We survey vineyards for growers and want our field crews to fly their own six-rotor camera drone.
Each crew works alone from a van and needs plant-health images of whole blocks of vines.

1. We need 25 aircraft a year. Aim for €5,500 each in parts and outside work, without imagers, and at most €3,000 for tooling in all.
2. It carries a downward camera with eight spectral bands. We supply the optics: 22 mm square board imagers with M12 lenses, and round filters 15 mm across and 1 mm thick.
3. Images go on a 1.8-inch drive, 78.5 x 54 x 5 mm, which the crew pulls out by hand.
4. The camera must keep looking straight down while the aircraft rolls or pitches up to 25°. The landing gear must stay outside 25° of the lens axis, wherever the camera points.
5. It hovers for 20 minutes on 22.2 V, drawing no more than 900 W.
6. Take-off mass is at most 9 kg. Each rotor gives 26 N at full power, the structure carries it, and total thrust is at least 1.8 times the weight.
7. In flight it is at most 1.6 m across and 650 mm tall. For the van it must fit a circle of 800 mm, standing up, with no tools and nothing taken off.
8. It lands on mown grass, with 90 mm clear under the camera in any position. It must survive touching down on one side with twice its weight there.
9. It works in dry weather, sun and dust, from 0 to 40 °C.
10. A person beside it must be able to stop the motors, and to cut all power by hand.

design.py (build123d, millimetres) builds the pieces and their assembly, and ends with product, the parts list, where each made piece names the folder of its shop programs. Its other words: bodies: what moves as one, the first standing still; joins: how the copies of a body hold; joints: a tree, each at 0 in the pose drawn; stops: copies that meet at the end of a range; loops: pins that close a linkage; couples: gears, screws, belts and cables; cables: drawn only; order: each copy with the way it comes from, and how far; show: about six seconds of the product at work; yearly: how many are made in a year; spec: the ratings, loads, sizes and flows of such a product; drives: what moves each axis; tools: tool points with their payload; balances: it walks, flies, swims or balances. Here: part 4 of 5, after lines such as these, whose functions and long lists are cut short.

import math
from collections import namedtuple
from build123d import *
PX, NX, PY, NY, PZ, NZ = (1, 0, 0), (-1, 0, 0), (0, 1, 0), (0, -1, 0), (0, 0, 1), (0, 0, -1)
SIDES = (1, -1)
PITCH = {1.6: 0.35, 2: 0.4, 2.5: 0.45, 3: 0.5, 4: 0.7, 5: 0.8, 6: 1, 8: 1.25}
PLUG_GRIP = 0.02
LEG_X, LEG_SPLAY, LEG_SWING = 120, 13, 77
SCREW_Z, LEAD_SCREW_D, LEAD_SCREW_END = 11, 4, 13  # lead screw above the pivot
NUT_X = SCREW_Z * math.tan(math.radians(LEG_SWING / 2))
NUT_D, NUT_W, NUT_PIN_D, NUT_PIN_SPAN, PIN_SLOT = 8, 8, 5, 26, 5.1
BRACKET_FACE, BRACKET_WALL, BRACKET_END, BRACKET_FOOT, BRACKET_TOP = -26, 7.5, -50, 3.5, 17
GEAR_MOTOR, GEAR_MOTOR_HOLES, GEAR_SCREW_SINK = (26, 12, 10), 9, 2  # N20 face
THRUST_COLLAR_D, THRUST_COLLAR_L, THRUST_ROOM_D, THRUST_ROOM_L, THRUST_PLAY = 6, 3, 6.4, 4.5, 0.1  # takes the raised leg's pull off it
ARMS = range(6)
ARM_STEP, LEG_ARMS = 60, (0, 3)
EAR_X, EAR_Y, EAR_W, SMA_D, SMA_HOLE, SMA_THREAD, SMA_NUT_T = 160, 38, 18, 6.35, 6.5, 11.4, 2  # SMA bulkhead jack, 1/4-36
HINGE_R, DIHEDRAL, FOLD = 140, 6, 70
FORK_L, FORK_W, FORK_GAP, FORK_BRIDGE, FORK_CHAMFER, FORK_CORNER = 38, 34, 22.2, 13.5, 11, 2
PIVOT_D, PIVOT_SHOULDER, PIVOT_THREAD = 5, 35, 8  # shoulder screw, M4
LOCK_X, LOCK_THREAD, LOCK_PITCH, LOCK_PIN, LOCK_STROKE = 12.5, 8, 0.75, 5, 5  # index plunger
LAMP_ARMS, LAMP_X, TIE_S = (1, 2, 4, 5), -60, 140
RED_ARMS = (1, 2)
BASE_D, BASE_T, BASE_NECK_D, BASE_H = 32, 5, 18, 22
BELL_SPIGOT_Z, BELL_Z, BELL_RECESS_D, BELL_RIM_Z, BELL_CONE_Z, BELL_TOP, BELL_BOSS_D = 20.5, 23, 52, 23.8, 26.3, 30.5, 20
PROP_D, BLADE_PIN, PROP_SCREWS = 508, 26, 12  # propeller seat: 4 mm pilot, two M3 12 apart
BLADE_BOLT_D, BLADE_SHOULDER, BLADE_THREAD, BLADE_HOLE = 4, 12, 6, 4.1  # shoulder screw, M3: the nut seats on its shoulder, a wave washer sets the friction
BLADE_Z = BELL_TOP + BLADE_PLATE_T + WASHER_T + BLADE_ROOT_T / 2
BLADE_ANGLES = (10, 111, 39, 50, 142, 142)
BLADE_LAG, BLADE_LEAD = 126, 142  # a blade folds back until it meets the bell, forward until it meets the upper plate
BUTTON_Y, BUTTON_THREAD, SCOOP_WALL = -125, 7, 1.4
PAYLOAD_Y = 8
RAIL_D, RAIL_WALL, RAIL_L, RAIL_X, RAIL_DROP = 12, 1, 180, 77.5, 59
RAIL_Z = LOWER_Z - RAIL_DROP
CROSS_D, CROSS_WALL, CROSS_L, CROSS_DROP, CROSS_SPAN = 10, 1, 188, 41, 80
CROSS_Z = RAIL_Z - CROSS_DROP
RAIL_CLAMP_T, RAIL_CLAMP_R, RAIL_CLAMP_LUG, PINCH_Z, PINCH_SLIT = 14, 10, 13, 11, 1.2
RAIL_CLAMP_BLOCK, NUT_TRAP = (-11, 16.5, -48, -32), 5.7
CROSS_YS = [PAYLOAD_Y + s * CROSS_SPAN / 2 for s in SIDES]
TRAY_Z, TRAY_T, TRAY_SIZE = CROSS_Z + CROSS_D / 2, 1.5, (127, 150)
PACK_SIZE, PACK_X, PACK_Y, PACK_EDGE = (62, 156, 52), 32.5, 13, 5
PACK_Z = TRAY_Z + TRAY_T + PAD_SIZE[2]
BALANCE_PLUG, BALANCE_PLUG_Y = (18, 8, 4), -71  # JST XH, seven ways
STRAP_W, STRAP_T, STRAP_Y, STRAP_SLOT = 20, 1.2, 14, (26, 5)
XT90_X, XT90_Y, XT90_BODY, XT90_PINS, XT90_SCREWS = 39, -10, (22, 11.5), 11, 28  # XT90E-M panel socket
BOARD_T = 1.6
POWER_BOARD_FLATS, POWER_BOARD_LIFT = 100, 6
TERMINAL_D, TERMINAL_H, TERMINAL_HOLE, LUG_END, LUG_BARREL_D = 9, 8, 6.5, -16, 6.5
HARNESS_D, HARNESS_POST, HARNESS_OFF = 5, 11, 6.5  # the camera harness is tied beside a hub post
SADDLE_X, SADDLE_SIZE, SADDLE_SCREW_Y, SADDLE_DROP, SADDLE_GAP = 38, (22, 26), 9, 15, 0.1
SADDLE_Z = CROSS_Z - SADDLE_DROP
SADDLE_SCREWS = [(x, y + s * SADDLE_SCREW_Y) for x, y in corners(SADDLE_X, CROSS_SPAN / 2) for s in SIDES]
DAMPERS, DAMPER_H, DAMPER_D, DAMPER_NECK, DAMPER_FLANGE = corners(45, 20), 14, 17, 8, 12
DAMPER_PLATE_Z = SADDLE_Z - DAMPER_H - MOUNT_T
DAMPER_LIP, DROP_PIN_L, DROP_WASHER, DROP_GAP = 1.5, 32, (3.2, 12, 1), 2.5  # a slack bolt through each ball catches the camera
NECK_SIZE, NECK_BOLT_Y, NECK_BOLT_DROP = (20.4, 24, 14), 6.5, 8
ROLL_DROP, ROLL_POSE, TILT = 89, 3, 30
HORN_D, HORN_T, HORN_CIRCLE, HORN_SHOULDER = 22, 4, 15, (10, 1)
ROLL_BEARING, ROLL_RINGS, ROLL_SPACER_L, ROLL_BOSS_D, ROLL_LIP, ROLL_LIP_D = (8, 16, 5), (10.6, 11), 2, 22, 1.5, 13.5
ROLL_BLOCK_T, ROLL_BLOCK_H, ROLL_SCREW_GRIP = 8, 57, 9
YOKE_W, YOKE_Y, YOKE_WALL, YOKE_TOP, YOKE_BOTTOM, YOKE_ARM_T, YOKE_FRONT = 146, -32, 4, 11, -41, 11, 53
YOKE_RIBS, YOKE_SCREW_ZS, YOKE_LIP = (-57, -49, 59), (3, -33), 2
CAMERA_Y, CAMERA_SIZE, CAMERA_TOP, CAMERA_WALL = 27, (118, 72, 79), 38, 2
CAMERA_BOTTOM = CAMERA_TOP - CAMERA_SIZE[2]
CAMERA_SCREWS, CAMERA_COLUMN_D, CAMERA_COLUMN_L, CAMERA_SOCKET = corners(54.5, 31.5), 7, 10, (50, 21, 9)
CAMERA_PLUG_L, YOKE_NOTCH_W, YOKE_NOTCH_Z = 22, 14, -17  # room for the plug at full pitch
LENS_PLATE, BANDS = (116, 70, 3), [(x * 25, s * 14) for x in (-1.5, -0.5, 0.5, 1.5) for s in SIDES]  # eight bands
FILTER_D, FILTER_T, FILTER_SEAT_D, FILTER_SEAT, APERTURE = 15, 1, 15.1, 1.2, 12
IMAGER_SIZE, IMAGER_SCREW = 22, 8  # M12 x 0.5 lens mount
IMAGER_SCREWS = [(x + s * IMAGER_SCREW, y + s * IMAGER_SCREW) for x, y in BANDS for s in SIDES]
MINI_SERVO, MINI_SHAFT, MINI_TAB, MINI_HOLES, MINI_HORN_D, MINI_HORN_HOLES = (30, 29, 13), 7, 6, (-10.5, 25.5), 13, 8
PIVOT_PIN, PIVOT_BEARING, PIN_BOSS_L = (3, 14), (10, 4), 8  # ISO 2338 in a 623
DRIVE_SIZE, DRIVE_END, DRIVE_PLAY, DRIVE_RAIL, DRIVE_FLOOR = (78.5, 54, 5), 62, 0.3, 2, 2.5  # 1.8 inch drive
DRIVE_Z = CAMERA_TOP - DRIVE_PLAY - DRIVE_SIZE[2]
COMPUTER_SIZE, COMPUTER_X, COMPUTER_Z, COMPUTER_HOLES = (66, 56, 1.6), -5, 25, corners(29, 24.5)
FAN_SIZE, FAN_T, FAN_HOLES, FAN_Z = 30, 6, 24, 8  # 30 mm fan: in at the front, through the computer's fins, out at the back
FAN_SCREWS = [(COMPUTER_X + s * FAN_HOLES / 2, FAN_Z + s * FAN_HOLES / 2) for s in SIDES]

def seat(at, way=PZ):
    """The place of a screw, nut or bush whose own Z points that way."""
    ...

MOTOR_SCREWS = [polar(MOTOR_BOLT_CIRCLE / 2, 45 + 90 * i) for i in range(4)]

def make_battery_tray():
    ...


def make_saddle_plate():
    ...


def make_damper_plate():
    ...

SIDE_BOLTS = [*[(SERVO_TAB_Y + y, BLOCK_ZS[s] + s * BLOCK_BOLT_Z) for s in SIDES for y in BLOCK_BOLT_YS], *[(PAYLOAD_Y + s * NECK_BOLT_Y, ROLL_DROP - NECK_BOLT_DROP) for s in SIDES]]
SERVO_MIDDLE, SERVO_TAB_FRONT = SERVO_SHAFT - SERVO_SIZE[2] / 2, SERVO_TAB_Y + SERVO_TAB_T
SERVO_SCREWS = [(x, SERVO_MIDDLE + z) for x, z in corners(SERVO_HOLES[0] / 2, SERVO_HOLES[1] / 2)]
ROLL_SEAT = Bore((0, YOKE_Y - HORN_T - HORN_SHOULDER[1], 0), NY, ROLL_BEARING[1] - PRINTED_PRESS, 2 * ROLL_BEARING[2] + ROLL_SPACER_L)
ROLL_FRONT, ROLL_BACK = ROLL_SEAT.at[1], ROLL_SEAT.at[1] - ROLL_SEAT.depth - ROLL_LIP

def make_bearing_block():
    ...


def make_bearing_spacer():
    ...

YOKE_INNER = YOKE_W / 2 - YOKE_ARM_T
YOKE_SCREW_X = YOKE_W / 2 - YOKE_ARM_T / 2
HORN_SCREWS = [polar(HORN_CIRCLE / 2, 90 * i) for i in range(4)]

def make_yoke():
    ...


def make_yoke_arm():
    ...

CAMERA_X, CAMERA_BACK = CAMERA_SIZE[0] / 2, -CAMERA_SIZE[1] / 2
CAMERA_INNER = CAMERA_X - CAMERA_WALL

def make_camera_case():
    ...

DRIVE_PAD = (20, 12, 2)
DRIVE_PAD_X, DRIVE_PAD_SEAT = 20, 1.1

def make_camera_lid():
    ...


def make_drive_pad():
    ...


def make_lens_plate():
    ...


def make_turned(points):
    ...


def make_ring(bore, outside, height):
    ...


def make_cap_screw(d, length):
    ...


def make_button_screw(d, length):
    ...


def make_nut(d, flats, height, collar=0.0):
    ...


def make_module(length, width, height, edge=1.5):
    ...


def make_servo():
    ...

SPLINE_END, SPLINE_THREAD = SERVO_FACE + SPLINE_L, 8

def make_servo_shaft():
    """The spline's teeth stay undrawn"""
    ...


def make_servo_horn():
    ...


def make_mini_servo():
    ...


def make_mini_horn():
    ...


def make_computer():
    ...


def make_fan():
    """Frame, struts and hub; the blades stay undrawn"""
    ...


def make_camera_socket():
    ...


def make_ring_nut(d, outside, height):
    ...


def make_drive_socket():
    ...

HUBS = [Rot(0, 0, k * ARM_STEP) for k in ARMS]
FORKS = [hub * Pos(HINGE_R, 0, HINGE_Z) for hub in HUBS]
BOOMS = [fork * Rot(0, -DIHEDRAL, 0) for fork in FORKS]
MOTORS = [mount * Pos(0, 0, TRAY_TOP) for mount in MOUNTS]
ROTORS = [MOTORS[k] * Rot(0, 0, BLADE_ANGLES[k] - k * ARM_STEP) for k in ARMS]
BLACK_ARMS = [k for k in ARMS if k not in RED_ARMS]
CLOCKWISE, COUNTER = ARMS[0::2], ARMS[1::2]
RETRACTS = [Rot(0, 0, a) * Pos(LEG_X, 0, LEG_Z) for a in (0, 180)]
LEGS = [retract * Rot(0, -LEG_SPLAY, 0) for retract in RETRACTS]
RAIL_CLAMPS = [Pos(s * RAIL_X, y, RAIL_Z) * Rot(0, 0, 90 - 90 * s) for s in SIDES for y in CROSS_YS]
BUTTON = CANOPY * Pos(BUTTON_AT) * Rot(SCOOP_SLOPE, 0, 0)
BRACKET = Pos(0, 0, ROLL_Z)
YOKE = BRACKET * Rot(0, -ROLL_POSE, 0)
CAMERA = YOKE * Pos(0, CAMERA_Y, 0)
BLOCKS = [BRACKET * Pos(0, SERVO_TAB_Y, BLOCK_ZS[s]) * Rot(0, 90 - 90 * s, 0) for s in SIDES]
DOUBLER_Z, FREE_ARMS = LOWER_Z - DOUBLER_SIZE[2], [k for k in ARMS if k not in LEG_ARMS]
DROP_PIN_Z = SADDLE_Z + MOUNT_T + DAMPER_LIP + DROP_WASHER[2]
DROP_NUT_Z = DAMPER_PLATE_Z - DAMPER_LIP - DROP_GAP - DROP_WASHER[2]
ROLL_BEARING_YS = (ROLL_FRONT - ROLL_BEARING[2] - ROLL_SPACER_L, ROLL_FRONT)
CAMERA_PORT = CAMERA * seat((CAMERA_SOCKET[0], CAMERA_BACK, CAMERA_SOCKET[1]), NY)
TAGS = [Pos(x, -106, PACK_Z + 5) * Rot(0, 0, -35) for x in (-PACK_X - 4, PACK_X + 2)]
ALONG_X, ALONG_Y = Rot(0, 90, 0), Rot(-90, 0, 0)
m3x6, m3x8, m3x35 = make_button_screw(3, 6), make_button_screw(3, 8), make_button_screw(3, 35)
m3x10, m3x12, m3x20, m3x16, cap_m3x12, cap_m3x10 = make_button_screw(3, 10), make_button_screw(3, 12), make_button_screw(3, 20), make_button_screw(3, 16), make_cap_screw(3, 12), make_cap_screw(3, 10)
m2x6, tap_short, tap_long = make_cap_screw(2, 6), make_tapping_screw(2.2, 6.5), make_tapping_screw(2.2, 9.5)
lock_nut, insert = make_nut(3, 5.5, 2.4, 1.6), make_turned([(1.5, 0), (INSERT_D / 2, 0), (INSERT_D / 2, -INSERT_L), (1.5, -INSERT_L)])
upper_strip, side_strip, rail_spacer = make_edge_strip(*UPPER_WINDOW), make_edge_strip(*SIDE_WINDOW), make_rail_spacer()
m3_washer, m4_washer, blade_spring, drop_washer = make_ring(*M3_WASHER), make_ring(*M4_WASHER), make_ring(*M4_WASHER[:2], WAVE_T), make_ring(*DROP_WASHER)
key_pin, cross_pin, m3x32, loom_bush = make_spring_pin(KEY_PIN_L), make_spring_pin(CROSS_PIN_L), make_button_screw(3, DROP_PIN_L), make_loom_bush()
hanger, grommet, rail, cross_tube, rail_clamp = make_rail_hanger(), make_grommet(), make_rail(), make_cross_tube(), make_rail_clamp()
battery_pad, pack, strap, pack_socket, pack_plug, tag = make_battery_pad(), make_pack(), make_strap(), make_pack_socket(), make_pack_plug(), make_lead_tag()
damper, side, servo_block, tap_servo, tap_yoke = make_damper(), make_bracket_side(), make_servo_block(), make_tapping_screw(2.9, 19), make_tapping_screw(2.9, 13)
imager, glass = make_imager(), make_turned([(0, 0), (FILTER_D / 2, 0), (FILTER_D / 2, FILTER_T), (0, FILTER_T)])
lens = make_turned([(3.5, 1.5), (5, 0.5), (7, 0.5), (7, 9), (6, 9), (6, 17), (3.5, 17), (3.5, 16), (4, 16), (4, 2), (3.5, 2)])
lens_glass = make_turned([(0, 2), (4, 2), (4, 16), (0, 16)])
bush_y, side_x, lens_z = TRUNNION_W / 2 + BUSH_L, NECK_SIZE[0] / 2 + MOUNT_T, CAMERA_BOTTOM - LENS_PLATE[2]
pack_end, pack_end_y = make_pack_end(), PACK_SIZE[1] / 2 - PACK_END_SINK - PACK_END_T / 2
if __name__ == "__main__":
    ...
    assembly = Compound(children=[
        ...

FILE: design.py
        *[seat((s * RAIL_X, PAYLOAD_Y + t * (CROSS_SPAN + RAIL_CLAMP_T) / 2, RAIL_Z), (0, t, 0)) * rail_spacer for s in SIDES for t in SIDES],  # Rail spacer
        *[c * rail_clamp for c in RAIL_CLAMPS],  # Rail clamp
        *[c * seat((-RAIL_CLAMP_LUG / 2, 0, PINCH_Z), NX) * make_button_screw(3, 18) for c in RAIL_CLAMPS],  # Pinch bolt
        *[c * seat((RAIL_CLAMP_LUG / 2, 0, PINCH_Z), PX) * lock_nut for c in RAIL_CLAMPS],  # Pinch nut
        *[c * seat((0, 0, RAIL_CLAMP_BLOCK[2]), NZ) * m3x20 for c in RAIL_CLAMPS],  # Cross tube bolt
        *[c * Pos(0, 0, RAIL_CLAMP_BLOCK[3]) * Rot(0, 0, 90) * lock_nut for c in RAIL_CLAMPS],  # Cross tube nut
        *[Pos(-CROSS_L / 2, y, CROSS_Z) * ALONG_X * cross_tube for y in CROSS_YS],  # Cross tube
        Pos(0, PAYLOAD_Y, TRAY_Z) * make_battery_tray(),  # Battery tray-1
        *[Pos(s * PACK_X, PAYLOAD_Y, TRAY_Z + TRAY_T) * Rot(0, 0, 90 - 90 * s) * battery_pad for s in SIDES],  # Battery pad
        *[Pos(s * PACK_X, PACK_Y, PACK_Z) * pack for s in SIDES],  # Battery pack
        *[Pos(s * PACK_X, PACK_Y + t * pack_end_y, PACK_Z + PACK_SIZE[2] / 2) * pack_end for s in SIDES for t in SIDES],  # Pack end pad
        *[Pos(s * PACK_X, PACK_Y + BALANCE_PLUG_Y, PACK_Z + PACK_SIZE[2]) * make_module(*BALANCE_PLUG, 0.4) for s in SIDES],  # Balance plug
        *[Pos(s * PACK_X, PAYLOAD_Y + t * STRAP_Y, PACK_Z) * strap for s in SIDES for t in SIDES],  # Battery strap
        *[t * tag for t in TAGS],  # Lead tag
        Pos(0, PAYLOAD_Y, SADDLE_Z) * make_saddle_plate(),  # Saddle plate-1
        *[Pos(x, PAYLOAD_Y + y, TRAY_Z - SADDLE_GAP) * insert for x, y in SADDLE_SCREWS],  # Saddle insert
        *[Pos(x, PAYLOAD_Y + y, TRAY_Z + TRAY_T) * m3x6 for x, y in SADDLE_SCREWS],  # Saddle screw
        *[Pos(x, PAYLOAD_Y + y, SADDLE_Z - DAMPER_H / 2) * damper for x, y in DAMPERS],  # Damper ball
        *[Pos(x, PAYLOAD_Y + y, z) * drop_washer for z in (DROP_PIN_Z - DROP_WASHER[2], DROP_NUT_Z) for x, y in DAMPERS],  # Anti-drop washer
        *[Pos(x, PAYLOAD_Y + y, DROP_PIN_Z) * m3x32 for x, y in DAMPERS],  # Anti-drop bolt
        *[seat((x, PAYLOAD_Y + y, DROP_NUT_Z), NZ) * lock_nut for x, y in DAMPERS],  # Anti-drop nut
        Pos(0, PAYLOAD_Y, DAMPER_PLATE_Z) * make_damper_plate(),  # Damper plate-1
        *[BRACKET * Location(Plane.YZ.offset(x)) * side for x in (NECK_SIZE[0] / 2, -side_x)],  # Bracket side
        *[b * servo_block for b in BLOCKS],  # Servo block
        *[BRACKET * seat((-side_x, y, z), NX) * make_button_screw(3, 32) for y, z in SIDE_BOLTS],  # Bracket bolt
        *[BRACKET * seat((side_x, y, z), PX) * lock_nut for y, z in SIDE_BOLTS],  # Bracket nut
        BRACKET * make_servo(),  # Roll servo-1
        YOKE * make_servo_shaft(),  # Roll servo shaft-1
        BRACKET * make_bearing_block(),  # Bearing block-1
        *[BRACKET * seat((0, y, 0), NY) * make_ring(ROLL_RINGS[1], *ROLL_BEARING[1:]) for y in ROLL_BEARING_YS],  # Roll bearing outer ring
        *[BRACKET * seat((0, y, 0), NY) * make_ring(ROLL_BEARING[0], ROLL_RINGS[0], ROLL_BEARING[2]) for y in ROLL_BEARING_YS],  # Roll bearing inner ring
        BRACKET * seat((0, ROLL_BEARING_YS[0], 0), PY) * make_bearing_spacer(),  # Bearing spacer-1
        YOKE * make_servo_horn(),  # Roll servo horn-1
        YOKE * seat((0, YOKE_Y, 0), PY) * make_cap_screw(3, 20),  # Spline screw-1
        *[BRACKET * seat((x, SERVO_TAB_FRONT + ROLL_SCREW_GRIP, z), PY) * tap_servo for x, z in SERVO_SCREWS],  # Roll servo screw
        YOKE * make_yoke(),  # Yoke-1
        *[YOKE * seat((x, YOKE_Y + YOKE_WALL, z), PY) * m3x8 for x, z in HORN_SCREWS],  # Roll horn screw
        YOKE * make_yoke_arm(),  # Yoke arm-1
        *[YOKE * seat((YOKE_SCREW_X, YOKE_Y, z), NY) * tap_yoke for z in YOKE_SCREW_ZS],  # Yoke screw

        CAMERA * seat((-YOKE_INNER, 0, 0), NX) * make_ring(6, *PIVOT_BEARING),  # Pitch bearing outer ring-1
        CAMERA * seat((-YOKE_INNER, 0, 0), NX) * make_ring(PIVOT_PIN[0], 5.2, PIVOT_BEARING[1]),  # Pitch bearing inner ring-1
        CAMERA * seat((-YOKE_INNER - PIVOT_BEARING[1], 0, 0), PX) * make_turned([(0, 0), (1.2, 0), (1.5, 0.3), (1.5, PIVOT_PIN[1] - 0.3), (1.2, PIVOT_PIN[1]), (0, PIVOT_PIN[1])]),  # Pitch pin-1
        CAMERA * make_camera_case(),  # Camera case-1
        CAMERA * make_mini_servo(),  # Pitch servo-1
        CAMERA * make_mini_horn(),  # Pitch servo horn-1
        *[CAMERA * seat((CAMERA_INNER - MINI_TAB - 2.5, y, 0), NX) * tap_long for y in MINI_HOLES],  # Pitch servo screw
        *[CAMERA * seat((YOKE_INNER + 3, s * MINI_HORN_HOLES / 2, 0), PX) * m2x6 for s in SIDES],  # Pitch horn screw
        CAMERA_PORT * make_camera_socket(),  # Camera socket-1
        CAMERA_PORT * make_turned([(0, -9), (3 + PLUG_GRIP, -9), (3 + PLUG_GRIP, 1.5), (4.5, 1.5), (4.5, CAMERA_PLUG_L - 6), (3, CAMERA_PLUG_L), (0, CAMERA_PLUG_L)]),  # Camera plug-1
        CAMERA * seat((CAMERA_SOCKET[0], CAMERA_BACK + CAMERA_WALL, CAMERA_SOCKET[1]), PY) * make_ring_nut(CAMERA_SOCKET[2], 11, 2),  # Camera socket nut-1
        CAMERA * seat((COMPUTER_X, -CAMERA_BACK - CAMERA_WALL, FAN_Z), NY) * make_fan(),  # Camera fan-1
        *[CAMERA * seat((x, -CAMERA_BACK, z), PY) * make_button_screw(2.5, 12) for x, z in FAN_SCREWS],  # Fan screw
        *[CAMERA * seat((x, -CAMERA_BACK - CAMERA_WALL - FAN_T, z), NY) * make_nut(2.5, 5, 2) for x, z in FAN_SCREWS],  # Fan nut
        CAMERA * make_camera_lid(),  # Camera lid-1
        *[CAMERA * Pos(x, y, CAMERA_TOP + CAMERA_WALL) * tap_short for x, y in CAMERA_SCREWS],  # Lid screw
        CAMERA * Pos(COMPUTER_X, 0, COMPUTER_Z) * make_computer(),  # Capture computer-1
        *[CAMERA * seat((COMPUTER_X + x, y, COMPUTER_Z), NZ) * tap_short for x, y in COMPUTER_HOLES],  # Computer screw
        CAMERA * make_drive_socket(),  # Drive socket-1
        CAMERA * Pos(DRIVE_PAD_X, 0, CAMERA_TOP + DRIVE_PAD_SEAT - DRIVE_PAD[2]) * make_drive_pad(),  # Drive pad-1
        CAMERA * Pos(DRIVE_END - DRIVE_SIZE[0] / 2, 0, DRIVE_Z) * make_module(*DRIVE_SIZE, 0.8),  # Solid-state drive-1
        CAMERA * Pos(0, 0, lens_z) * make_lens_plate(),  # Lens plate-1
        *[CAMERA * seat((x, y, lens_z), NZ) * tap_long for x, y in CAMERA_SCREWS],  # Lens plate screw
        *[CAMERA * Pos(x, y, CAMERA_BOTTOM) * imager for x, y in BANDS],  # Imager
        *[CAMERA * Pos(x, y, CAMERA_BOTTOM) * lens for x, y in BANDS],  # Lens
        *[CAMERA * Pos(x, y, CAMERA_BOTTOM) * lens_glass for x, y in BANDS],  # Lens glass
        *[CAMERA * Pos(x, y, lens_z + FILTER_SEAT - FILTER_T) * glass for x, y in BANDS],  # Band filter
        *[CAMERA * seat((x, y, lens_z), NZ) * m2x6 for x, y in IMAGER_SCREWS],  # Imager screw
    ])


# ================================================================ Product
WORLD = Location()
SIDE_NAMES = ("right", "left")


def point(place, at):
    return list((place * Pos(*at)).position)


def heading(place, way):
    return list(((place * Pos(*way)).position - place.position).normalized())


def own(name, group=0, count=1):
    """The copies of a piece that belong to one arm, leg or other group."""
    return [f"{name}-{group * count + i + 1}" for i in range(count)]


def every(name, count):
    return own(name, 0, count)


def coloured(name, k, count=1):
    return own("Front " + name.lower(), RED_ARMS.index(k), count) if k in RED_ARMS else own(name, BLACK_ARMS.index(k), count)


def blades(k):
    return own("Counter blade" if k in COUNTER else "Clockwise blade", k // 2, 2)


def lamp_pieces(k):
    return [f"{name}-{LAMP_ARMS.index(k) + 1}" for name in ("Position lamp", "Cable tie")] if k in LAMP_ARMS else []


def gather(group, counts):
    return [copy for name, count in counts.items() for copy in own(name, group, count)]


def made(folder, material, finish):
    return {"folder": folder, "material": material, "finish": finish}


def unit(name, finish, grams, **more):
    return {"bought": name, "finish": finish, "grams": grams, **more}


def thread(d, pitch, start, end, male=False):
    return {"male": male, "d": d, "pitch": pitch, "from": list(start), "to": list(end)}


ALUMINIUM, HARD_ALUMINIUM, LAMINATE = "aluminium 6061-T6", "aluminium 7075-T6", "phenolic laminate"
CARBON, BLACK, RED, ANODISED = "#26272b plastic", "black plastic", "#d8341f plastic", "#1e1e20 anodised aluminium"
MOTOR_UNIT = "brushless outrunner motor 5008, 340 rpm/V, 22.2 V 25 A, two ball bearings, balanced"
PLUNGER_UNIT = "index plunger M8 x 0.75, hardened conical pin 5 mm, stroke 7 mm"
RETRACT_UNIT = "gear motor N20 12 V 0.75 A, 150:1, 220 rpm, 0.2 N m at stall, with M4 lead screw"
ROLL_UNIT = "standard servo 6.5 V 1.2 N m, metal gears, two ball bearings"
PITCH_UNIT = "mini servo 6.5 V 0.5 N m, metal gears, two ball bearings"
PACK_UNIT = "lithium-polymer pack 6S 22.2 V 10 Ah 10C with balance lead"
LENS_UNIT = "board lens M12 x 0.5, 8 mm"
VIDEO_UNIT = "5.8 GHz mushroom antenna, SMA"
SMA_PITCH = 25.4 / 36

PIECES = {
    "Lower plate": made("lower_plate", LAMINATE, CARBON),
    "Upper plate": made("upper_plate", LAMINATE, CARBON),
    "Avionics tray": made("avionics_tray", LAMINATE, CARBON),
    "Leg doubler": made("leg_doubler", HARD_ALUMINIUM, ANODISED),
    "Hub post": made("hub_post", ALUMINIUM, ANODISED),
    "Canopy post": made("canopy_post", ALUMINIUM, ANODISED),
    "Arm fork": made("arm_fork", ALUMINIUM, ANODISED),
    "Arm socket": made("arm_socket", ALUMINIUM, ANODISED),
    "Motor mount": made("motor_mount", "PA12", BLACK),
    "Front motor mount": made("motor_mount", "PA12", RED),
    "Mount cap": made("mount_cap", "PA12", BLACK),
    "Front mount cap": made("mount_cap", "PA12", RED),
    "Controller plate": made("controller_plate", "aluminium 5052-H32", ANODISED),
    "Backing plate": made("backing_plate", ALUMINIUM, ANODISED),
    "Blade plate": made("blade_plate", ALUMINIUM, ANODISED),
    "Front blade plate": made("blade_plate", ALUMINIUM, "#d8341f anodised aluminium"),
    "Retract cheek": made("retract_cheek", ALUMINIUM, ANODISED),
    "Retract bracket": made("retract_bracket", ALUMINIUM, ANODISED),
    "Retract nut": {**made("retract_nut", "brass C360", "brass"), "threads": [thread(LEAD_SCREW_D, PITCH[LEAD_SCREW_D], (-NUT_D / 2, 0, 0), (NUT_D / 2, 0, 0))]},
    "Thrust collar": {**made("thrust_collar", "brass C360", "brass"), "threads": [thread(LEAD_SCREW_D, PITCH[LEAD_SCREW_D], (0, 0, 0), (0, 0, THRUST_COLLAR_L))]},
    "Trunnion": made("trunnion", HARD_ALUMINIUM, ANODISED),
    "Pivot bush": made("pivot_bush", "brass C360", "brass"),
    "Leg collar": made("leg_collar", ALUMINIUM, "aluminium"),
    "Tee": made("tee", ALUMINIUM, "aluminium"),
    "Skid": made("skid", HARD_ALUMINIUM, "#3a3b3e anodised aluminium"),
    "Canopy": made("canopy", "ASA", "#2e3036 plastic"),
    "Mast foot": made("mast_foot", ALUMINIUM, ANODISED),
    "Mast": made("mast", HARD_ALUMINIUM, ANODISED),
    "Crown plate": made("crown_plate", ALUMINIUM, ANODISED),
    "Mast dish": made("mast_dish", ALUMINIUM, ANODISED),
    "Controller pad": made("controller_pad", "foam", "black foam"),
    "Power board": made("power_board", "FR4", "green plastic"),
    "Regulator board": made("regulator_board", "FR4", "green plastic"),
    "Power box": made("power_box", "PA12", "#8d8d8f plastic"),
    "Rail hanger": made("rail_hanger", ALUMINIUM, ANODISED),
    "Rail": made("rail", LAMINATE, CARBON),
    "Rail spacer": made("rail_spacer", "PA12", BLACK),
    "Rail clamp": made("rail_clamp", "PA12", BLACK),
    "Cross tube": made("cross_tube", LAMINATE, CARBON),
    "Battery tray": made("battery_tray", LAMINATE, CARBON),
    "Battery pad": made("battery_pad", "foam", "black foam"),
    "Saddle plate": made("saddle_plate", "PETG", RED),
    "Damper plate": made("damper_plate", "PETG", RED),
    "Bracket side": made("bracket_side", "PETG", RED),
    "Servo block": made("servo_block", "PETG", RED),
    "Bearing block": made("bearing_block", "PA12", BLACK),
    "Bearing spacer": made("bearing_spacer", "PA12", BLACK),
    "Yoke": made("yoke", "PA12", "#2b2b2d plastic"),
    "Yoke arm": made("yoke_arm", "PA12", "#2b2b2d plastic"),
    "Camera case": made("camera_case", "PA12", BLACK),
    "Camera lid": made("camera_lid", "PA12", BLACK),
    "Drive pad": made("drive_pad", "foam", "black foam"),
    "Lens plate": made("lens_plate", ALUMINIUM, "#e0702a anodised aluminium"),
    **{name: {"bought": size, "finish": "stainless steel"} for size, names in {
        "ISO7380 M3x6": ["Saddle screw"], "ISO7380 M3x10": ["Box screw", "Retract screw", "Doubler post screw", "Doubler fork screw"], "ISO7380 M3x12": ["Avionics screw"], "ISO7380 M5x8": ["Fuse screw"],
        "ISO7380 M3x8": ["Lower post screw", "Upper post screw", "Lower fork screw", "Upper fork screw", "Propeller screw", "Canopy post screw", "Canopy screw", "Hanger screw", "Roll horn screw"],
        "ISO7380 M3x16": ["Board bolt"], "ISO7380 M3x18": ["Pinch bolt"], "ISO7380 M3x20": ["Cross tube bolt"], "ISO7380 M3x32": ["Bracket bolt", "Anti-drop bolt"],
        "ISO7380 M3x35": ["Arm bolt", "Cheek bolt", "Leg bolt", "Tee bolt"], "ISO7380 M4x35": ["Leg pivot bolt"], "ISO7380 M2.5x5": ["Pack socket screw"], "ISO7380 M2.5x12": ["Fan screw"],
        "ISO4762 M1.6x8": ["Retract motor screw"], "ISO4762 M2x6": ["Pitch horn screw", "Imager screw"],
        "ISO4762 M3x10": ["Motor screw"], "ISO4762 M3x12": ["Cap screw"], "ISO4762 M5x12": ["Collar screw"], "ISO4762 M3x20": ["Spline screw"],
        "TAPPING 2.2x6.5": ["Controller screw", "Regulator screw", "Lid screw", "Computer screw"], "TAPPING 2.2x9.5": ["Lens plate screw", "Pitch servo screw"],
        "TAPPING 2.9x19": ["Roll servo screw"], "TAPPING 2.9x13": ["Yoke screw"],
        "ISO10511 M3": ["Arm nut", "Blade nut", "Cheek nut", "Leg nut", "Tee nut", "Board nut", "Pinch nut", "Cross tube nut", "Bracket nut", "Collar pinch nut", "Anti-drop nut"],
        "ISO10511 M4": ["Pivot nut", "Leg pivot nut"], "ISO4032 M2.5": ["Fan nut"], "ISO7089 M3": ["Cap washer"], "ISO7089 M4": ["Blade bolt washer"], "DIN137 M4": ["Blade wave washer"],
        "ISO4035 M4": ["Thrust nut"], "ISO4035 M6": ["Mast nut"], "ISO7089 M5": ["Pivot washer"], "DIN137 M5": ["Fuse washer"], "CLINCH M3": ["Box nut"], "ISO2338 3x14": ["Pitch pin"],
        "BEARING 688": ["Roll bearing outer ring", "Roll bearing inner ring"], "BEARING 623": ["Pitch bearing outer ring", "Pitch bearing inner ring"],
    }.items() for name in names},
    **{name: {"bought": "INSERT M3x4"} for name in ("Mount insert", "Saddle insert")},
    "Blade washer": {"bought": "NYLON M4"},
    "Collar pinch screw": {"bought": "ISO4762 M3x16", "finish": "blackened steel"},
    "Thrust washer": {"bought": "ISO7089 M4", "finish": "brass"},
    "Rocker switch": {"bought": "SWITCH rocker", "finish": BLACK},
    "Green lamp": {"bought": "LED 5", "finish": "#49e06a plastic"},
    "Red lamp": {"bought": "LED 5", "finish": "#f0283c plastic"},
    "Pivot screw": unit("shoulder screw 5 x 35, M4, hardened", "stainless steel", 7.8, material="stainless steel 420", threads=[thread(4, PITCH[4], (0, 0, -PIVOT_SHOULDER), (0, 0, -PIVOT_SHOULDER - PIVOT_THREAD), True)]),
    "Blade bolt": unit("shoulder screw 4 x 12, M3, hardened", "stainless steel", 2.3, material="stainless steel 420", threads=[thread(3, PITCH[3], (0, 0, -BLADE_SHOULDER), (0, 0, -BLADE_SHOULDER - BLADE_THREAD), True)]),
    "Plunger body": unit(PLUNGER_UNIT, "blackened steel", 6, threads=[thread(LOCK_THREAD, LOCK_PITCH, (0, 0, 0), (0, 0, -5), True)]),
    "Plunger pin": unit(PLUNGER_UNIT, BLACK, 3),
    "Lock bush": unit("hardened bush 8 x 4.5 with conical bore, for the index plunger", "blackened steel", 1.2, material="bearing steel 100Cr6"),
    "Arm tube": unit("carbon arm tube 25 x 23 x 325, cut and drilled", "#3a3b3e plastic", 38),
    "Leg tube": unit("carbon leg tube 25 x 23 x 340 of the frame kit, drilled", CARBON, 40),
    "Motor spacer": unit("aluminium spacer 3.2 x 5 x 2.7", "aluminium", 0.1, material=ALUMINIUM),
    "Anti-drop washer": unit("large washer 3.2 x 12 x 1", "stainless steel", 0.8, material="stainless steel 304"),
    "Mast pin": unit("spring pin ISO 8752 2 x 8", "stainless steel", 0.1, material="stainless spring steel 301"),
    "Key pin": unit("spring pin ISO 8752 2 x 6", "stainless steel", 0.1, material="stainless spring steel 301"),
    "Loom plug": unit("MR30 cable plug, 3 poles, 30 A peak", "#e8a81c plastic", 1.5),
    "Loom bush": unit("split nylon cable bush for a 12.5 mm hole, 11 long", BLACK, 0.7, material="PA6"),
    "Speed controller": unit("brushless speed controller 6S 40 A with MR30 socket, current limit and low-voltage cut-back", BLACK, 26),
    "Position lamp": unit("LED position lamp 12 V 1 W", "white plastic", 2),
    "Cable tie": unit("cable tie 2.5 mm", BLACK, 0.3, material="PA6", flexible=True),
    "Harness tie": unit("cable tie 2.5 mm", BLACK, 0.2, material="PA6", flexible=True),
    **{name: unit("rubber edge strip for 3 mm sheet, cut to length", "black rubber", grams, material="rubber EPDM") for name, grams in (("Upper edge strip", 1.2), ("Side edge strip", 0.9), ("Box edge strip", 1.5))},
    "Mast grommet": unit("rubber grommet 3 x 6 x 1.3", "black rubber", 0.2, material="rubber EPDM"),
    "Motor base": unit(MOTOR_UNIT, ANODISED, 18, threads=[thread(3, PITCH[3], (x, y, 0), (x, y, BASE_T)) for x, y in MOTOR_SCREWS]),
    "Stator stack": unit(MOTOR_UNIT, "steel", 52),
    "Stator winding": unit(MOTOR_UNIT, "copper", 32),
    "Motor bell": unit(MOTOR_UNIT, "aluminium", 15, threads=[thread(3, PITCH[3], (s * PROP_SCREWS / 2, 0, BELL_TOP), (s * PROP_SCREWS / 2, 0, BELL_Z)) for s in SIDES]),
    "Magnet ring": unit(MOTOR_UNIT, "blackened steel", 39),
    "Motor shaft": unit(MOTOR_UNIT, "stainless steel", 4),
    "Clockwise blade": unit("carbon folding propeller blade 20 x 6 in, clockwise", "#3a3735 plastic", 17),
    "Counter blade": unit("carbon folding propeller blade 20 x 6 in, counter-clockwise", "#3a3735 plastic", 17),
    "Retract motor": unit(RETRACT_UNIT, "steel", 11, threads=[thread(1.6, PITCH[1.6], (0, s * GEAR_MOTOR_HOLES / 2, 0), (-3, s * GEAR_MOTOR_HOLES / 2, 0)) for s in SIDES]),
    "Lead screw": unit(RETRACT_UNIT, "stainless steel", 3, threads=[thread(LEAD_SCREW_D, PITCH[LEAD_SCREW_D], (1, 0, 0), (LEAD_SCREW_END - BRACKET_FACE, 0, 0), True)]),
    "Front skid cap": unit("rubber end cap for 12 mm tube", "#d8341f rubber", 15, material="rubber EPDM"),
    "Rear skid cap": unit("rubber end cap for 12 mm tube", "black rubber", 15, material="rubber EPDM"),
    "Satellite receiver": unit("GNSS receiver with compass 5 V", "white plastic", 18),
    "Arming button": unit("lit push button M7, 5 V", "white plastic", 4, threads=[thread(BUTTON_THREAD, 0.75, (0, 0, 0), (0, 0, -12), True)]),
    "Button nut": unit("panel nut M7 x 0.75", "steel", 0.8, threads=[thread(BUTTON_THREAD, 0.75, (0, 0, 0), (0, 0, 2))]),
    "Flight controller": unit("autopilot 5 V with gyros, accelerometers and barometer, 14 outputs", BLACK, 38),
    "Foam tape": unit("double-sided foam tape pad 40 x 22 x 1", "black foam", 0.3, material="foam"),
    "Video transmitter": unit("5.8 GHz video transmitter 12 V 25 mW", BLACK, 16),
    "Retract controller": unit("two-motor retract controller 12 V 2 A with cut-off at 0.4 A a motor", BLACK, 12),
    "Control receiver": unit("2.4 GHz control receiver 5 V", BLACK, 14),
    "Telemetry radio": unit("433 MHz telemetry radio 5 V", BLACK, 15),
    "Receiver antenna": unit("2.4 GHz flat dipole antenna, self-adhesive, with coaxial lead", BLACK, 2),
    "Antenna jack": unit("SMA right-angle bulkhead jack", "brass", 4, threads=[thread(SMA_D, SMA_PITCH, (0, 0, 0), (0, 0, -SMA_THREAD), True)]),
    "Jack nut": unit("SMA bulkhead nut 1/4-36", "brass", 0.4, threads=[thread(SMA_D, SMA_PITCH, (0, 0, 0), (0, 0, SMA_NUT_T))]),
    "Telemetry antenna": unit("433 MHz whip antenna, SMA", BLACK, 18, threads=[thread(SMA_D, SMA_PITCH, (0, 0, 0), (0, 0, -7.5))]),
    "Video antenna stem": unit(VIDEO_UNIT, RED, 5, threads=[thread(SMA_D, SMA_PITCH, (0, 0, 0), (0, 0, -7.5))]),
    "Video antenna head": unit(VIDEO_UNIT, "#55565a plastic", 6),
    "Board spacer": unit("nylon hexagon spacer M3 x 6, tapped through", "white plastic", 0.2, material="PA6", threads=[thread(3, PITCH[3], (0, 0, 0), (0, 0, POWER_BOARD_LIFT))]),
    "Fuse terminal": unit("solder terminal M5 85 A, tinned brass", "brass", 3.2, material="brass C360", threads=[thread(5, PITCH[5], (0, 0, TERMINAL_H), (0, 0, -BOARD_T))]),
    "Pack fuse": unit("MIDI bolt-down fuse 80 A 32 V", "white plastic", 4),
    "Arm fuse": unit("mini blade fuse 30 A 32 V, with two board clips", "green plastic", 2),
    "Ring lug": unit("ring lug M5 for 10 AWG", "copper", 2.5),
    "Arm lead socket": unit("XT30 (2+2) board socket, 30 A peak", BLACK, 2),
    "Arm lead plug": unit("XT30 (2+2) cable plug, 30 A peak", BLACK, 2),
    "Pack socket": unit("XT90E-M panel socket 90 A", "#e8a81c plastic", 9, threads=[thread(2.5, PITCH[2.5], (s * XT90_SCREWS / 2, 0, 0), (s * XT90_SCREWS / 2, 0, 3)) for s in SIDES]),
    "Pack plug": unit("XT90-S anti-spark plug 90 A", "#e8a81c plastic", 9),
    "Rail grommet": unit("rubber grommet 12 x 17 x 6", "black rubber", 2, material="rubber EPDM"),
    "Battery pack": unit(PACK_UNIT, "#1f7a3a plastic", 1150),
    "Pack end pad": unit(PACK_UNIT, "#d9d5cc plastic", 0.3, material="foam"),
    "Balance plug": unit(PACK_UNIT, "white plastic", 0.5),
    "Battery strap": unit("hook-and-loop strap 20 mm", "black fabric", 5, material="fabric", flexible=True),
    "Lead tag": unit("cable marker tag", "#d9d62b plastic", 0.2),
    "Damper ball": unit("silicone damper ball 17 mm", "#c92a1e rubber", 2.5, material="silicone"),
    "Roll servo": unit(ROLL_UNIT, BLACK, 55),
    "Roll servo shaft": unit(ROLL_UNIT, "steel", 2, threads=[thread(3, PITCH[3], (0, SPLINE_END, 0), (0, SPLINE_END - SPLINE_THREAD, 0))]),
    "Roll servo horn": unit("servo hub shaft 8 mm with 25-tooth spline socket and 22 mm flange", "aluminium", 5, threads=[thread(3, PITCH[3], (x, YOKE_Y, z), (x, YOKE_Y - HORN_T, z)) for x, z in HORN_SCREWS]),
    "Pitch servo": unit(PITCH_UNIT, BLACK, 22),
    "Pitch servo horn": unit(PITCH_UNIT, "aluminium", 2, threads=[thread(2, PITCH[2], (YOKE_INNER, s * MINI_HORN_HOLES / 2, 0), (YOKE_INNER - 3.5, s * MINI_HORN_HOLES / 2, 0)) for s in SIDES]),
    "Camera socket": unit("push-pull panel socket M9 x 0.5, 8 poles 2 A", BLACK, 4, threads=[thread(CAMERA_SOCKET[2], 0.5, (0, 0, 0), (0, 0, -9), True)]),
    "Camera plug": unit("push-pull cable plug with collet, 8 poles 2 A", BLACK, 6),
    "Camera socket nut": unit("slotted ring nut M9 x 0.5", "steel", 0.5, threads=[thread(CAMERA_SOCKET[2], 0.5, (0, 0, 0), (0, 0, 2))]),
    "Capture computer": unit("capture computer 12 V 8 W with finned heat sink, eight camera ports, trigger input, video output and SATA", "green plastic", 48),
    "Camera fan": unit("fan 30 x 30 x 6, 5 V 0.6 W", BLACK, 5),
    "Drive socket": unit("micro SATA socket with lead", BLACK, 4),
    "Solid-state drive": unit("solid-state drive 1.8 in", "aluminium", 35),
    "Imager": unit("global-shutter mono board camera 22 mm, M12 mount, 3.3 V", BLACK, 9, threads=[thread(12, 0.5, (0, 0, 10), (0, 0, 19)), *[thread(2, PITCH[2], (s * IMAGER_SCREW, s * IMAGER_SCREW, 0), (s * IMAGER_SCREW, s * IMAGER_SCREW, 5)) for s in SIDES]]),
    "Lens glass": unit(LENS_UNIT, "clear", 2, material="glass"),
    "Lens": unit(LENS_UNIT, BLACK, 3, threads=[thread(12, 0.5, (0, 0, 9), (0, 0, 17), True)]),
    "Band filter": unit("band-pass filter 15 x 1, 450 to 900 nm", "clear", 0.4, material="glass"),
}

# Screws in metal threads, plain nuts, the plungers and the lenses, once focused, are set with thread locker, the thrust collars with retaining compound; the other nuts have nylon inserts.
BODIES, JOINS, JOINTS, STOPS, LOOPS, COUPLES, DRIVES = {"hub": []}, [], [], [], [], [], []
for k in ARMS:
    n = k + 1
    BODIES[f"arm {n}"] = [*coloured("Motor mount", k), *coloured("Mount cap", k), *lamp_pieces(k), *gather(k, {
        "Arm socket": 1, "Lock bush": 1, "Loom bush": 1, "Arm tube": 1, "Arm bolt": 1, "Arm nut": 1, "Mount insert": 4, "Cap washer": 4, "Cap screw": 4, "Speed controller": 1, "Loom plug": 1, "Controller plate": 1,
        "Controller screw": 4, "Motor base": 1, "Motor spacer": 4, "Backing plate": 1, "Motor screw": 4, "Stator stack": 1, "Stator winding": 1})]
    BODIES[f"rotor {n}"] = [*coloured("Blade plate", k, 2), *gather(k, {
        "Motor shaft": 1, "Motor bell": 1, "Magnet ring": 1, "Propeller screw": 2, "Blade washer": 4, "Blade bolt washer": 2, "Blade wave washer": 2, "Blade bolt": 2, "Blade nut": 2})]
    BODIES[f"lock {n}"] = own("Plunger pin", k)
    JOINS += [
        *[[c, *coloured("Motor mount", k), "press"] for c in own("Mount insert", k, 4)], [f"Speed controller-{n}", f"Controller plate-{n}", "glue"],
        [f"Lock bush-{n}", f"Arm socket-{n}", "press"], [f"Loom bush-{n}", f"Arm socket-{n}", "press"], [f"Loom plug-{n}", f"Speed controller-{n}", "press"],
        [f"Arm lead socket-{n}", "Power board-1", "solder"], [f"Arm fuse-{n}", "Power board-1", "solder"], [f"Arm lead plug-{n}", f"Arm lead socket-{n}", "press"],
    ]
    hand, plates = 1 if k in COUNTER else -1, coloured("Blade plate", k, 2)
    for blade, letter, s, washer in zip(blades(k), "ab", SIDES, own("Blade washer", k, 4)[2:]):
        name = f"blade {n}{letter}"
        BODIES[name] = [blade]
        JOINTS += [{"name": name, "type": "hinge", "on": f"rotor {n}", "moves": name, "at": point(ROTORS[k], (s * BLADE_PIN, 0, BLADE_Z)), "axis": heading(ROTORS[k], (0, 0, hand)),
                    "range": [-BLADE_LAG, BLADE_LEAD], "holds_by": [washer, blade]}]
        STOPS += [{"joint": name, "at": -BLADE_LAG, "between": [blade, f"Motor bell-{n}"]}, {"joint": name, "at": BLADE_LEAD, "between": [blade, plates[1]]}]
    stowed = {f"rotor {n}": (k * ARM_STEP + 90 - BLADE_ANGLES[k]) % 360, f"blade {n}a": 90 * hand, f"blade {n}b": -90 * hand}
    if k in LAMP_ARMS:
        JOINS += [[lamp_pieces(k)[0], *coloured("Motor mount", k), "glue"], [lamp_pieces(k)[1], f"Arm tube-{n}", "tie"]]
    JOINTS += [
        {"name": f"lock {n}", "type": "slide", "on": "hub", "moves": f"lock {n}", "at": point(FORKS[k], (LOCK_X, -FORK_W / 2, 0)), "axis": heading(FORKS[k], NY), "range": [0, LOCK_STROKE]},
        {"name": f"fold {n}", "type": "hinge", "on": "hub", "moves": f"arm {n}", "at": point(FORKS[k], (0, 0, 0)), "axis": heading(FORKS[k], PY), "range": [0, FOLD],
         "after": {f"lock {n}": LOCK_STROKE, **stowed}, "holds_by": [f"Plunger pin-{n}", f"Lock bush-{n}"]},
        {"name": f"rotor {n}", "type": "hinge", "on": f"arm {n}", "moves": f"rotor {n}", "at": point(MOTORS[k], (0, 0, BASE_H / 2)), "axis": heading(MOTORS[k], PZ)},
    ]
    STOPS += [{"joint": f"fold {n}", "at": at, "between": [f"Arm socket-{n}", f"Arm fork-{n}"]} for at in (0, FOLD)]
    DRIVES += [{"joint": f"rotor {n}", "by": [f"Stator stack-{n}", f"Magnet ring-{n}"], "rated": 0.35, "peak": 0.62, "speed": 26200, "brake": False}]

for i, name in enumerate(SIDE_NAMES):
    n, place = i + 1, RETRACTS[i]
    BODIES[f"{name} leg"] = gather(i, {
        "Trunnion": 1, "Pivot bush": 2, "Leg pivot bolt": 1, "Leg pivot nut": 1, "Leg collar": 1, "Collar screw": 1, "Collar pinch screw": 1, "Collar pinch nut": 1,
        "Leg tube": 1, "Leg bolt": 1, "Leg nut": 1, "Tee": 1, "Tee bolt": 1, "Tee nut": 1, "Skid": 1, "Front skid cap": 1, "Rear skid cap": 1})
    BODIES[f"{name} nut"], BODIES[f"{name} screw"] = own("Retract nut", i), gather(i, {"Lead screw": 1, "Thrust collar": 1, "Thrust nut": 2})
    JOINS += [[f"Leg collar-{n}", f"Leg tube-{n}", "clamp"], [f"Skid-{n}", f"Tee-{n}", "glue"], *[[f"{end} skid cap-{n}", f"Skid-{n}", "press"] for end in ("Front", "Rear")]]
    JOINTS += [
        {"name": f"{name} leg", "type": "hinge", "on": "hub", "moves": f"{name} leg", "at": point(place, (0, 0, 0)), "axis": heading(place, NY), "range": [0, LEG_SWING], "lifted": True},
        {"name": f"{name} nut", "type": "slide", "on": "hub", "moves": f"{name} nut", "at": point(place, (NUT_X, 0, SCREW_Z)), "axis": heading(place, NX)},
        {"name": f"{name} screw", "type": "hinge", "on": "hub", "moves": f"{name} screw", "at": point(place, (BRACKET_FACE, 0, SCREW_Z)), "axis": heading(place, PX)},
    ]
    LOOPS += [{"between": [f"{name} leg", f"{name} nut"], "type": "slot", "at": point(place, (NUT_X, 0, SCREW_Z)), "axis": heading(place, NY), "along": heading(place, (NUT_X, 0, SCREW_Z))}]
    COUPLES += [{"follows": f"{name} screw", "drive": f"{name} nut", "ratio": 360 / PITCH[LEAD_SCREW_D], "between": [f"Lead screw-{n}", f"Retract nut-{n}"]}]
    DRIVES += [{"joint": f"{name} leg", "by": [f"Retract motor-{n}", f"Lead screw-{n}"], "rated": 0.8, "peak": 1.5, "speed": 10, "brake": False}]

BODIES["yoke"] = gather(0, {
    "Yoke": 1, "Roll servo shaft": 1, "Roll servo horn": 1, "Spline screw": 1, "Roll bearing inner ring": 2, "Roll horn screw": 4, "Yoke arm": 1, "Yoke screw": 2,
    "Pitch bearing outer ring": 1, "Pitch servo horn": 1, "Pitch horn screw": 2})
BODIES["camera"] = gather(0, {
    "Camera case": 1, "Pitch bearing inner ring": 1, "Pitch pin": 1, "Pitch servo": 1, "Pitch servo screw": 2, "Camera socket": 1, "Camera socket nut": 1, "Camera plug": 1, "Camera lid": 1, "Lid screw": 4, "Capture computer": 1,
    "Computer screw": 4, "Camera fan": 1, "Fan screw": 2, "Fan nut": 2, "Drive socket": 1, "Drive pad": 1, "Lens plate": 1, "Lens plate screw": 4, "Imager": 8, "Lens": 8, "Lens glass": 8, "Band filter": 8, "Imager screw": 16})
BODIES["drive"] = own("Solid-state drive")
JOINTS += [
    {"name": "camera roll", "type": "hinge", "on": "hub", "moves": "yoke", "at": point(BRACKET, (0, ROLL_FRONT - ROLL_SEAT.depth / 2, 0)), "axis": [0, 1, 0], "range": [ROLL_POSE - TILT, ROLL_POSE + TILT]},
    {"name": "camera pitch", "type": "hinge", "on": "yoke", "moves": "camera", "at": point(CAMERA, (0, 0, 0)), "axis": heading(CAMERA, PX), "range": [-TILT, TILT]},
    {"name": "drive", "type": "slide", "on": "camera", "moves": "drive", "at": point(CAMERA, (DRIVE_END, 0, DRIVE_Z)), "axis": heading(CAMERA, PX), "range": [0, DRIVE_SIZE[0]],
     "comes_out": True, "holds_by": ["Drive pad-1", "Solid-state drive-1"]},
]
DRIVES += [
    {"joint": "camera roll", "by": ["Roll servo-1", "Roll servo shaft-1"], "rated": 0.35, "peak": 1.2, "speed": 300, "brake": False},
    {"joint": "camera pitch", "by": ["Pitch servo-1", "Pitch servo horn-1"], "rated": 0.15, "peak": 0.5, "speed": 300, "brake": False},
]
MODULE_NAMES = ["Video transmitter-1", "Retract controller-1", "Control receiver-1", "Telemetry radio-1"]
JOINS += [
    ["Mast-1", "Mast foot-1", "glue"], ["Mast-1", "Mast dish-1", "glue"], ["Satellite receiver-1", "Mast dish-1", "glue"],
    ["Mast pin-1", "Mast foot-1", "press"], ["Mast pin-2", "Mast dish-1", "press"], ["Key pin-1", "Mast foot-1", "press"], *[[c, "Mast dish-1", "press"] for c in every("Key pin", 3)[1:]],
    ["Controller pad-1", "Avionics tray-1", "glue"], ["Flight controller-1", "Controller pad-1", "glue"], ["Receiver antenna-1", "Upper plate-1", "glue"],
    *[[tape, other, "glue"] for tape, module in zip(every("Foam tape", 4), MODULE_NAMES) for other in (module, "Upper plate-1")],
    *[[c, "Upper plate-1", "snap"] for c in every("Upper edge strip", 6)], *[[c, "Lower plate-1", "snap"] for c in [*every("Side edge strip", 2), "Box edge strip-1"]],
    ["Mast grommet-1", "Canopy-1", "snap"], ["Harness tie-1", f"Hub post-{HARNESS_POST + 1}", "tie"], ["Camera plug-1", "Camera socket-1", "press"],
    *[[c, "Power board-1", "solder"] for c in every("Fuse terminal", 6)],
    *[[c, "Lower plate-1", "press"] for c in every("Box nut", 4)], ["Rocker switch-1", "Power box-1", "snap"], ["Green lamp-1", "Power box-1", "glue"], ["Red lamp-1", "Power box-1", "glue"],
    *[[f"Pack plug-{n}", f"Pack socket-{n}", "press"] for n in (1, 2)], *[[f"Battery pad-{n}", "Battery tray-1", "glue"] for n in (1, 2)],
    *[[strap, other, "tie"] for i in (0, 1) for strap in own("Battery strap", i, 2) for other in (f"Battery pack-{i + 1}", "Battery tray-1")],
    *[[f"Rail grommet-{n}", f"Rail hanger-{n}", "snap"] for n in (1, 2, 3, 4)], *[[f"Rail grommet-{n}", f"Rail-{r}", "press"] for n, r in ((1, 1), (2, 2), (3, 2), (4, 1))],
    *[[clamp, f"Rail-{i + 1}", "clamp"] for i in (0, 1) for clamp in own("Rail clamp", i, 2)],
    *[[c, "Saddle plate-1", "press"] for c in every("Saddle insert", 8)], *[[c, plate, "snap"] for c in every("Damper ball", 4) for plate in ("Saddle plate-1", "Damper plate-1")],
    *[[f"{upper}-{n}", f"{lower}-{n}", "rests"] for n in (1, 2, 3, 4) for upper, lower in (("Anti-drop bolt", "Anti-drop washer"), ("Anti-drop washer", "Damper ball"))],
    *[[c, "Bearing block-1", "press"] for c in every("Roll bearing outer ring", 2)], *[[c, "Roll servo horn-1", "press"] for c in every("Roll bearing inner ring", 2)],
    ["Pitch bearing inner ring-1", "Pitch pin-1", "press"], ["Pitch pin-1", "Camera case-1", "press"],
    ["Drive socket-1", "Camera lid-1", "glue"], ["Drive pad-1", "Camera lid-1", "glue"], *[[c, "Lens plate-1", "glue"] for c in every("Band filter", 8)],
]


def put(copies, way=None, travel=40, place=WORLD):
    step = {"put": [copies] if isinstance(copies, str) else copies}
    return {**step, "from": heading(place, way), "travel": travel} if way else step


def group(name, *steps):
    return {"group": name, "steps": list(steps)}


def arm_steps(k):
    n, boom = k + 1, BOOMS[k]
    motor = gather(k, {"Motor base": 1, "Stator stack": 1, "Stator winding": 1, "Motor shaft": 1, "Motor bell": 1, "Magnet ring": 1})
    screws = own("Doubler fork screw", LEG_ARMS.index(k), 2) if k in LEG_ARMS else own("Lower fork screw", FREE_ARMS.index(k), 2)
    return [
        group(f"controller {n}", put(f"Controller plate-{n}"), put(f"Speed controller-{n}", PZ, 20, boom)),
        group(
            f"mount {n}", put(coloured("Motor mount", k)), put(own("Mount insert", k, 4), PZ, 20, boom), put(own("Motor spacer", k, 4), PZ, 15, boom), put(motor, PZ, 30, boom),
            put(f"Backing plate-{n}", NZ, 30, boom), put(own("Motor screw", k, 4), NZ, 30, boom), put(f"@controller {n}", NZ, 30, boom), put(own("Controller screw", k, 4), NZ, 20, boom),
            put(f"Loom plug-{n}", NX, 70, boom), *[put(c, NZ, 15, boom) for c in lamp_pieces(k)[:1]],
        ),
        group(
            f"arm {n}", put(f"Arm socket-{n}"), put(f"Lock bush-{n}", NY, 15, boom), put(f"Loom bush-{n}", PX, 45, boom), put(f"Arm tube-{n}", PX, 40, boom),
            put(f"Arm bolt-{n}", PZ, 45, boom), put(f"Arm nut-{n}", NZ, 15, boom),
            put(f"@mount {n}", NZ, 50, boom), put(coloured("Mount cap", k), PZ, 30, boom), put(own("Cap washer", k, 4), PZ, 20, boom), put(own("Cap screw", k, 4), PZ, 30, boom),
            *[{"put": [c], "in_place": "tied"} for c in lamp_pieces(k)[1:]], put(f"Arm fork-{n}", PZ, 45, FORKS[k]),
            put(f"Pivot washer-{n}", NY, 10, boom), put(f"Pivot screw-{n}", NY, 50, boom), put(f"Pivot nut-{n}", PY, 15, boom),
        ),
        put(f"@arm {n}", PZ, 60), put(screws, NZ, 20), put(f"Arm lead plug-{n}", PX, 12, HUBS[k]),
    ]


def leg_steps(i):
    n, place, leg, toward = i + 1, RETRACTS[i], LEGS[i], SIDES[i]
    cheeks = own("Retract cheek", i, 2)
    return [
        group(f"trunnion {n}", put(f"Trunnion-{n}"), put(f"Leg collar-{n}", NZ, 20, leg), put(f"Collar screw-{n}", NZ, 50, leg)),
        group(f"screw {n}", put([f"Retract motor-{n}", f"Lead screw-{n}"]), put(f"Thrust collar-{n}", PX, 45, place)),
        group(
            f"retract {n}", put(f"Retract bracket-{n}"), put(f"@screw {n}", NX, 70, place), put(own("Retract motor screw", i, 2), PX, 40, place),
            put(f"Thrust washer-{n}", PX, 40, place), *[put(c, PX, 40, place) for c in own("Thrust nut", i, 2)],
            put(f"Retract nut-{n}", PX, 15, place), put(f"@trunnion {n}", (-NUT_X, 0, -SCREW_Z), 40, place), *[put(c, (0, s, 0), 20, place) for c, s in zip(cheeks, SIDES)],
            put(own("Cheek bolt", i, 2), NY, 45, place), put(own("Cheek nut", i, 2), PY, 20, place), *[put(c, (0, s, 0), 15, place) for c, s in zip(own("Pivot bush", i, 2), SIDES)],
            put(f"Leg pivot bolt-{n}", (0, -toward, 0), 45, place), put(f"Leg pivot nut-{n}", (0, toward, 0), 20, place),
        ),
        group(
            f"leg {n}", put(f"Tee-{n}"), put(f"Skid-{n}", PY, 270), put(f"Front skid cap-{n}", PY), put(f"Rear skid cap-{n}", NY),
            put(f"Leg tube-{n}", PZ, 30, leg), put(f"Tee bolt-{n}", (-toward, 0, 0), 45, leg), put(f"Tee nut-{n}", (toward, 0, 0), 20, leg),
        ),
        put(f"@retract {n}", NZ, 40), put(own("Retract screw", i, 4), PZ, 20), put(f"@leg {n}", NZ, 40, leg), put(f"Leg bolt-{n}", NY, 45), put(f"Leg nut-{n}", PY, 20),
        put(f"Collar pinch screw-{n}", NY, 30), put(f"Collar pinch nut-{n}", PY, 20),
    ]


def propeller_steps(k):
    rotor, plates, washers = ROTORS[k], coloured("Blade plate", k, 2), own("Blade washer", k, 4)
    return [
        group(
            f"propeller {k + 1}", put(plates[0]), put(own("Propeller screw", k, 2), PZ, 20, rotor), put(washers[:2], PZ, 20, rotor), put(blades(k), PZ, 30, rotor), put(washers[2:], PZ, 20, rotor),
            put(plates[1], PZ, 20, rotor), put(own("Blade bolt washer", k, 2), PZ, 15, rotor), put(own("Blade wave washer", k, 2), PZ, 15, rotor),
            put(own("Blade bolt", k, 2), PZ, 25, rotor), put(own("Blade nut", k, 2), NZ, 15, rotor),
        ),
        put(f"@propeller {k + 1}", PZ, 20, rotor),
    ]


ORDER = [
    put("Lower plate-1"), put(every("Box nut", 4), PZ, 10), put([*every("Side edge strip", 2), "Box edge strip-1"], PZ, 10),
    put(every("Hub post", 16), PZ), put(every("Lower post screw", 12), NZ, 20), put(every("Leg doubler", 2), NZ, 10), put(every("Doubler post screw", 4), NZ, 20),
    put(every("Rail hanger", 4), NZ), put(every("Hanger screw", 8), PZ, 20),
    put(every("Rail grommet", 4)[:2], PY, 20), put(every("Rail grommet", 4)[2:], NY, 20),
    group("power board", put("Power board-1"), put(every("Arm lead socket", 6), PZ, 10), put(every("Arm fuse", 6), PZ, 10), put(every("Fuse terminal", 6), PZ, 10)),
    put(every("Board bolt", 4), NZ, 25), put(every("Board spacer", 4), PZ), put("@power board", PZ, 50), put(every("Board nut", 4), PZ, 20),
    group(
        "power box", put("Power box-1"), put(every("Pack socket", 2), PZ), put(every("Pack socket screw", 4), NZ, 15),
        put("Regulator board-1", PZ), put(every("Regulator screw", 4), PZ), put("Rocker switch-1", NY, 25), put(["Green lamp-1", "Red lamp-1"], PY, 10),
    ),
    put(every("Antenna jack", 2), PZ, 13), put(every("Jack nut", 2), NZ, 15), put("Telemetry antenna-1", NZ, 15), put(["Video antenna stem-1", "Video antenna head-1"], NZ, 15),
    *[step for k in ARMS for step in arm_steps(k)], put("@power box", NZ, 40), put(every("Box screw", 4), NZ, 45), {"put": ["Harness tie-1"], "in_place": "tied"},
    put(every("Pack fuse", 2), PZ, 15), put(every("Ring lug", 4), PZ, 15), put(every("Fuse washer", 6), PZ, 15), put(every("Fuse screw", 6), PZ, 20),
    *[put([f"Plunger body-{k + 1}", f"Plunger pin-{k + 1}"], NY, 20, FORKS[k]) for k in ARMS], *[step for i in (0, 1) for step in leg_steps(i)],
    group("deck", put("Upper plate-1"), put(every("Upper edge strip", 6), PZ, 10), put(every("Foam tape", 4), PZ), put(MODULE_NAMES, PZ), put("Receiver antenna-1", PZ)),
    put("@deck", PZ), put(every("Upper post screw", 12), PZ, 20), put(every("Upper fork screw", 24), PZ, 20),
    group("avionics", put("Avionics tray-1"), put(every("Canopy post", 4), PZ), put(every("Canopy post screw", 4), NZ, 20), put("Controller pad-1", PZ, 70), put("Flight controller-1", PZ, 70)),
    put("@avionics", PZ), put(every("Avionics screw", 4), PZ, 20),
    group(
        "mast", put("Mast foot-1"), put("Key pin-1", NZ, 15), put("Mast-1", PZ, 15), put("Mast dish-1", PZ, 15), put(every("Mast pin", 2), PX, 30), put(every("Key pin", 3)[1:], PZ, 10), put("Satellite receiver-1", PZ, 15),
    ),
    group(
        "canopy", put("Canopy-1"), put("Mast grommet-1", PZ, 10), put("@mast", PZ, 15), put("Crown plate-1", NZ, 70), put("Mast nut-1", NZ, 70), put("Arming button-1", PZ, 20, BUTTON), put("Button nut-1", NZ, 45, BUTTON),
    ),
    put("@canopy", PZ, 70), put(every("Canopy screw", 4), PZ, 20),
    group(
        "optics", put("Lens plate-1"), put(every("Band filter", 8), NZ, 10, CAMERA),
        *[step for n in range(1, 9) for step in (group(f"imager {n}", put(f"Imager-{n}"), put([f"Lens-{n}", f"Lens glass-{n}"], NZ, 20, CAMERA)), put(f"@imager {n}", PZ, 30, CAMERA))],
        put(every("Imager screw", 16), NZ, 15, CAMERA),
    ),
    group(
        "lid", put("Camera lid-1"), put("Drive pad-1", NZ, 20, CAMERA), put("Drive socket-1", NZ, 20, CAMERA), put("Capture computer-1", NZ, 20, CAMERA), put(every("Computer screw", 4), NZ, 20, CAMERA),
    ),

    # The pitch bearing lies on a flat anvil while its pin is pressed in flush; the ram then bears on the pin's end, with the anvil inside the empty case.
    group("pitch pivot", put(["Pitch bearing outer ring-1", "Pitch bearing inner ring-1"]), put("Pitch pin-1", PX, 15, CAMERA)),
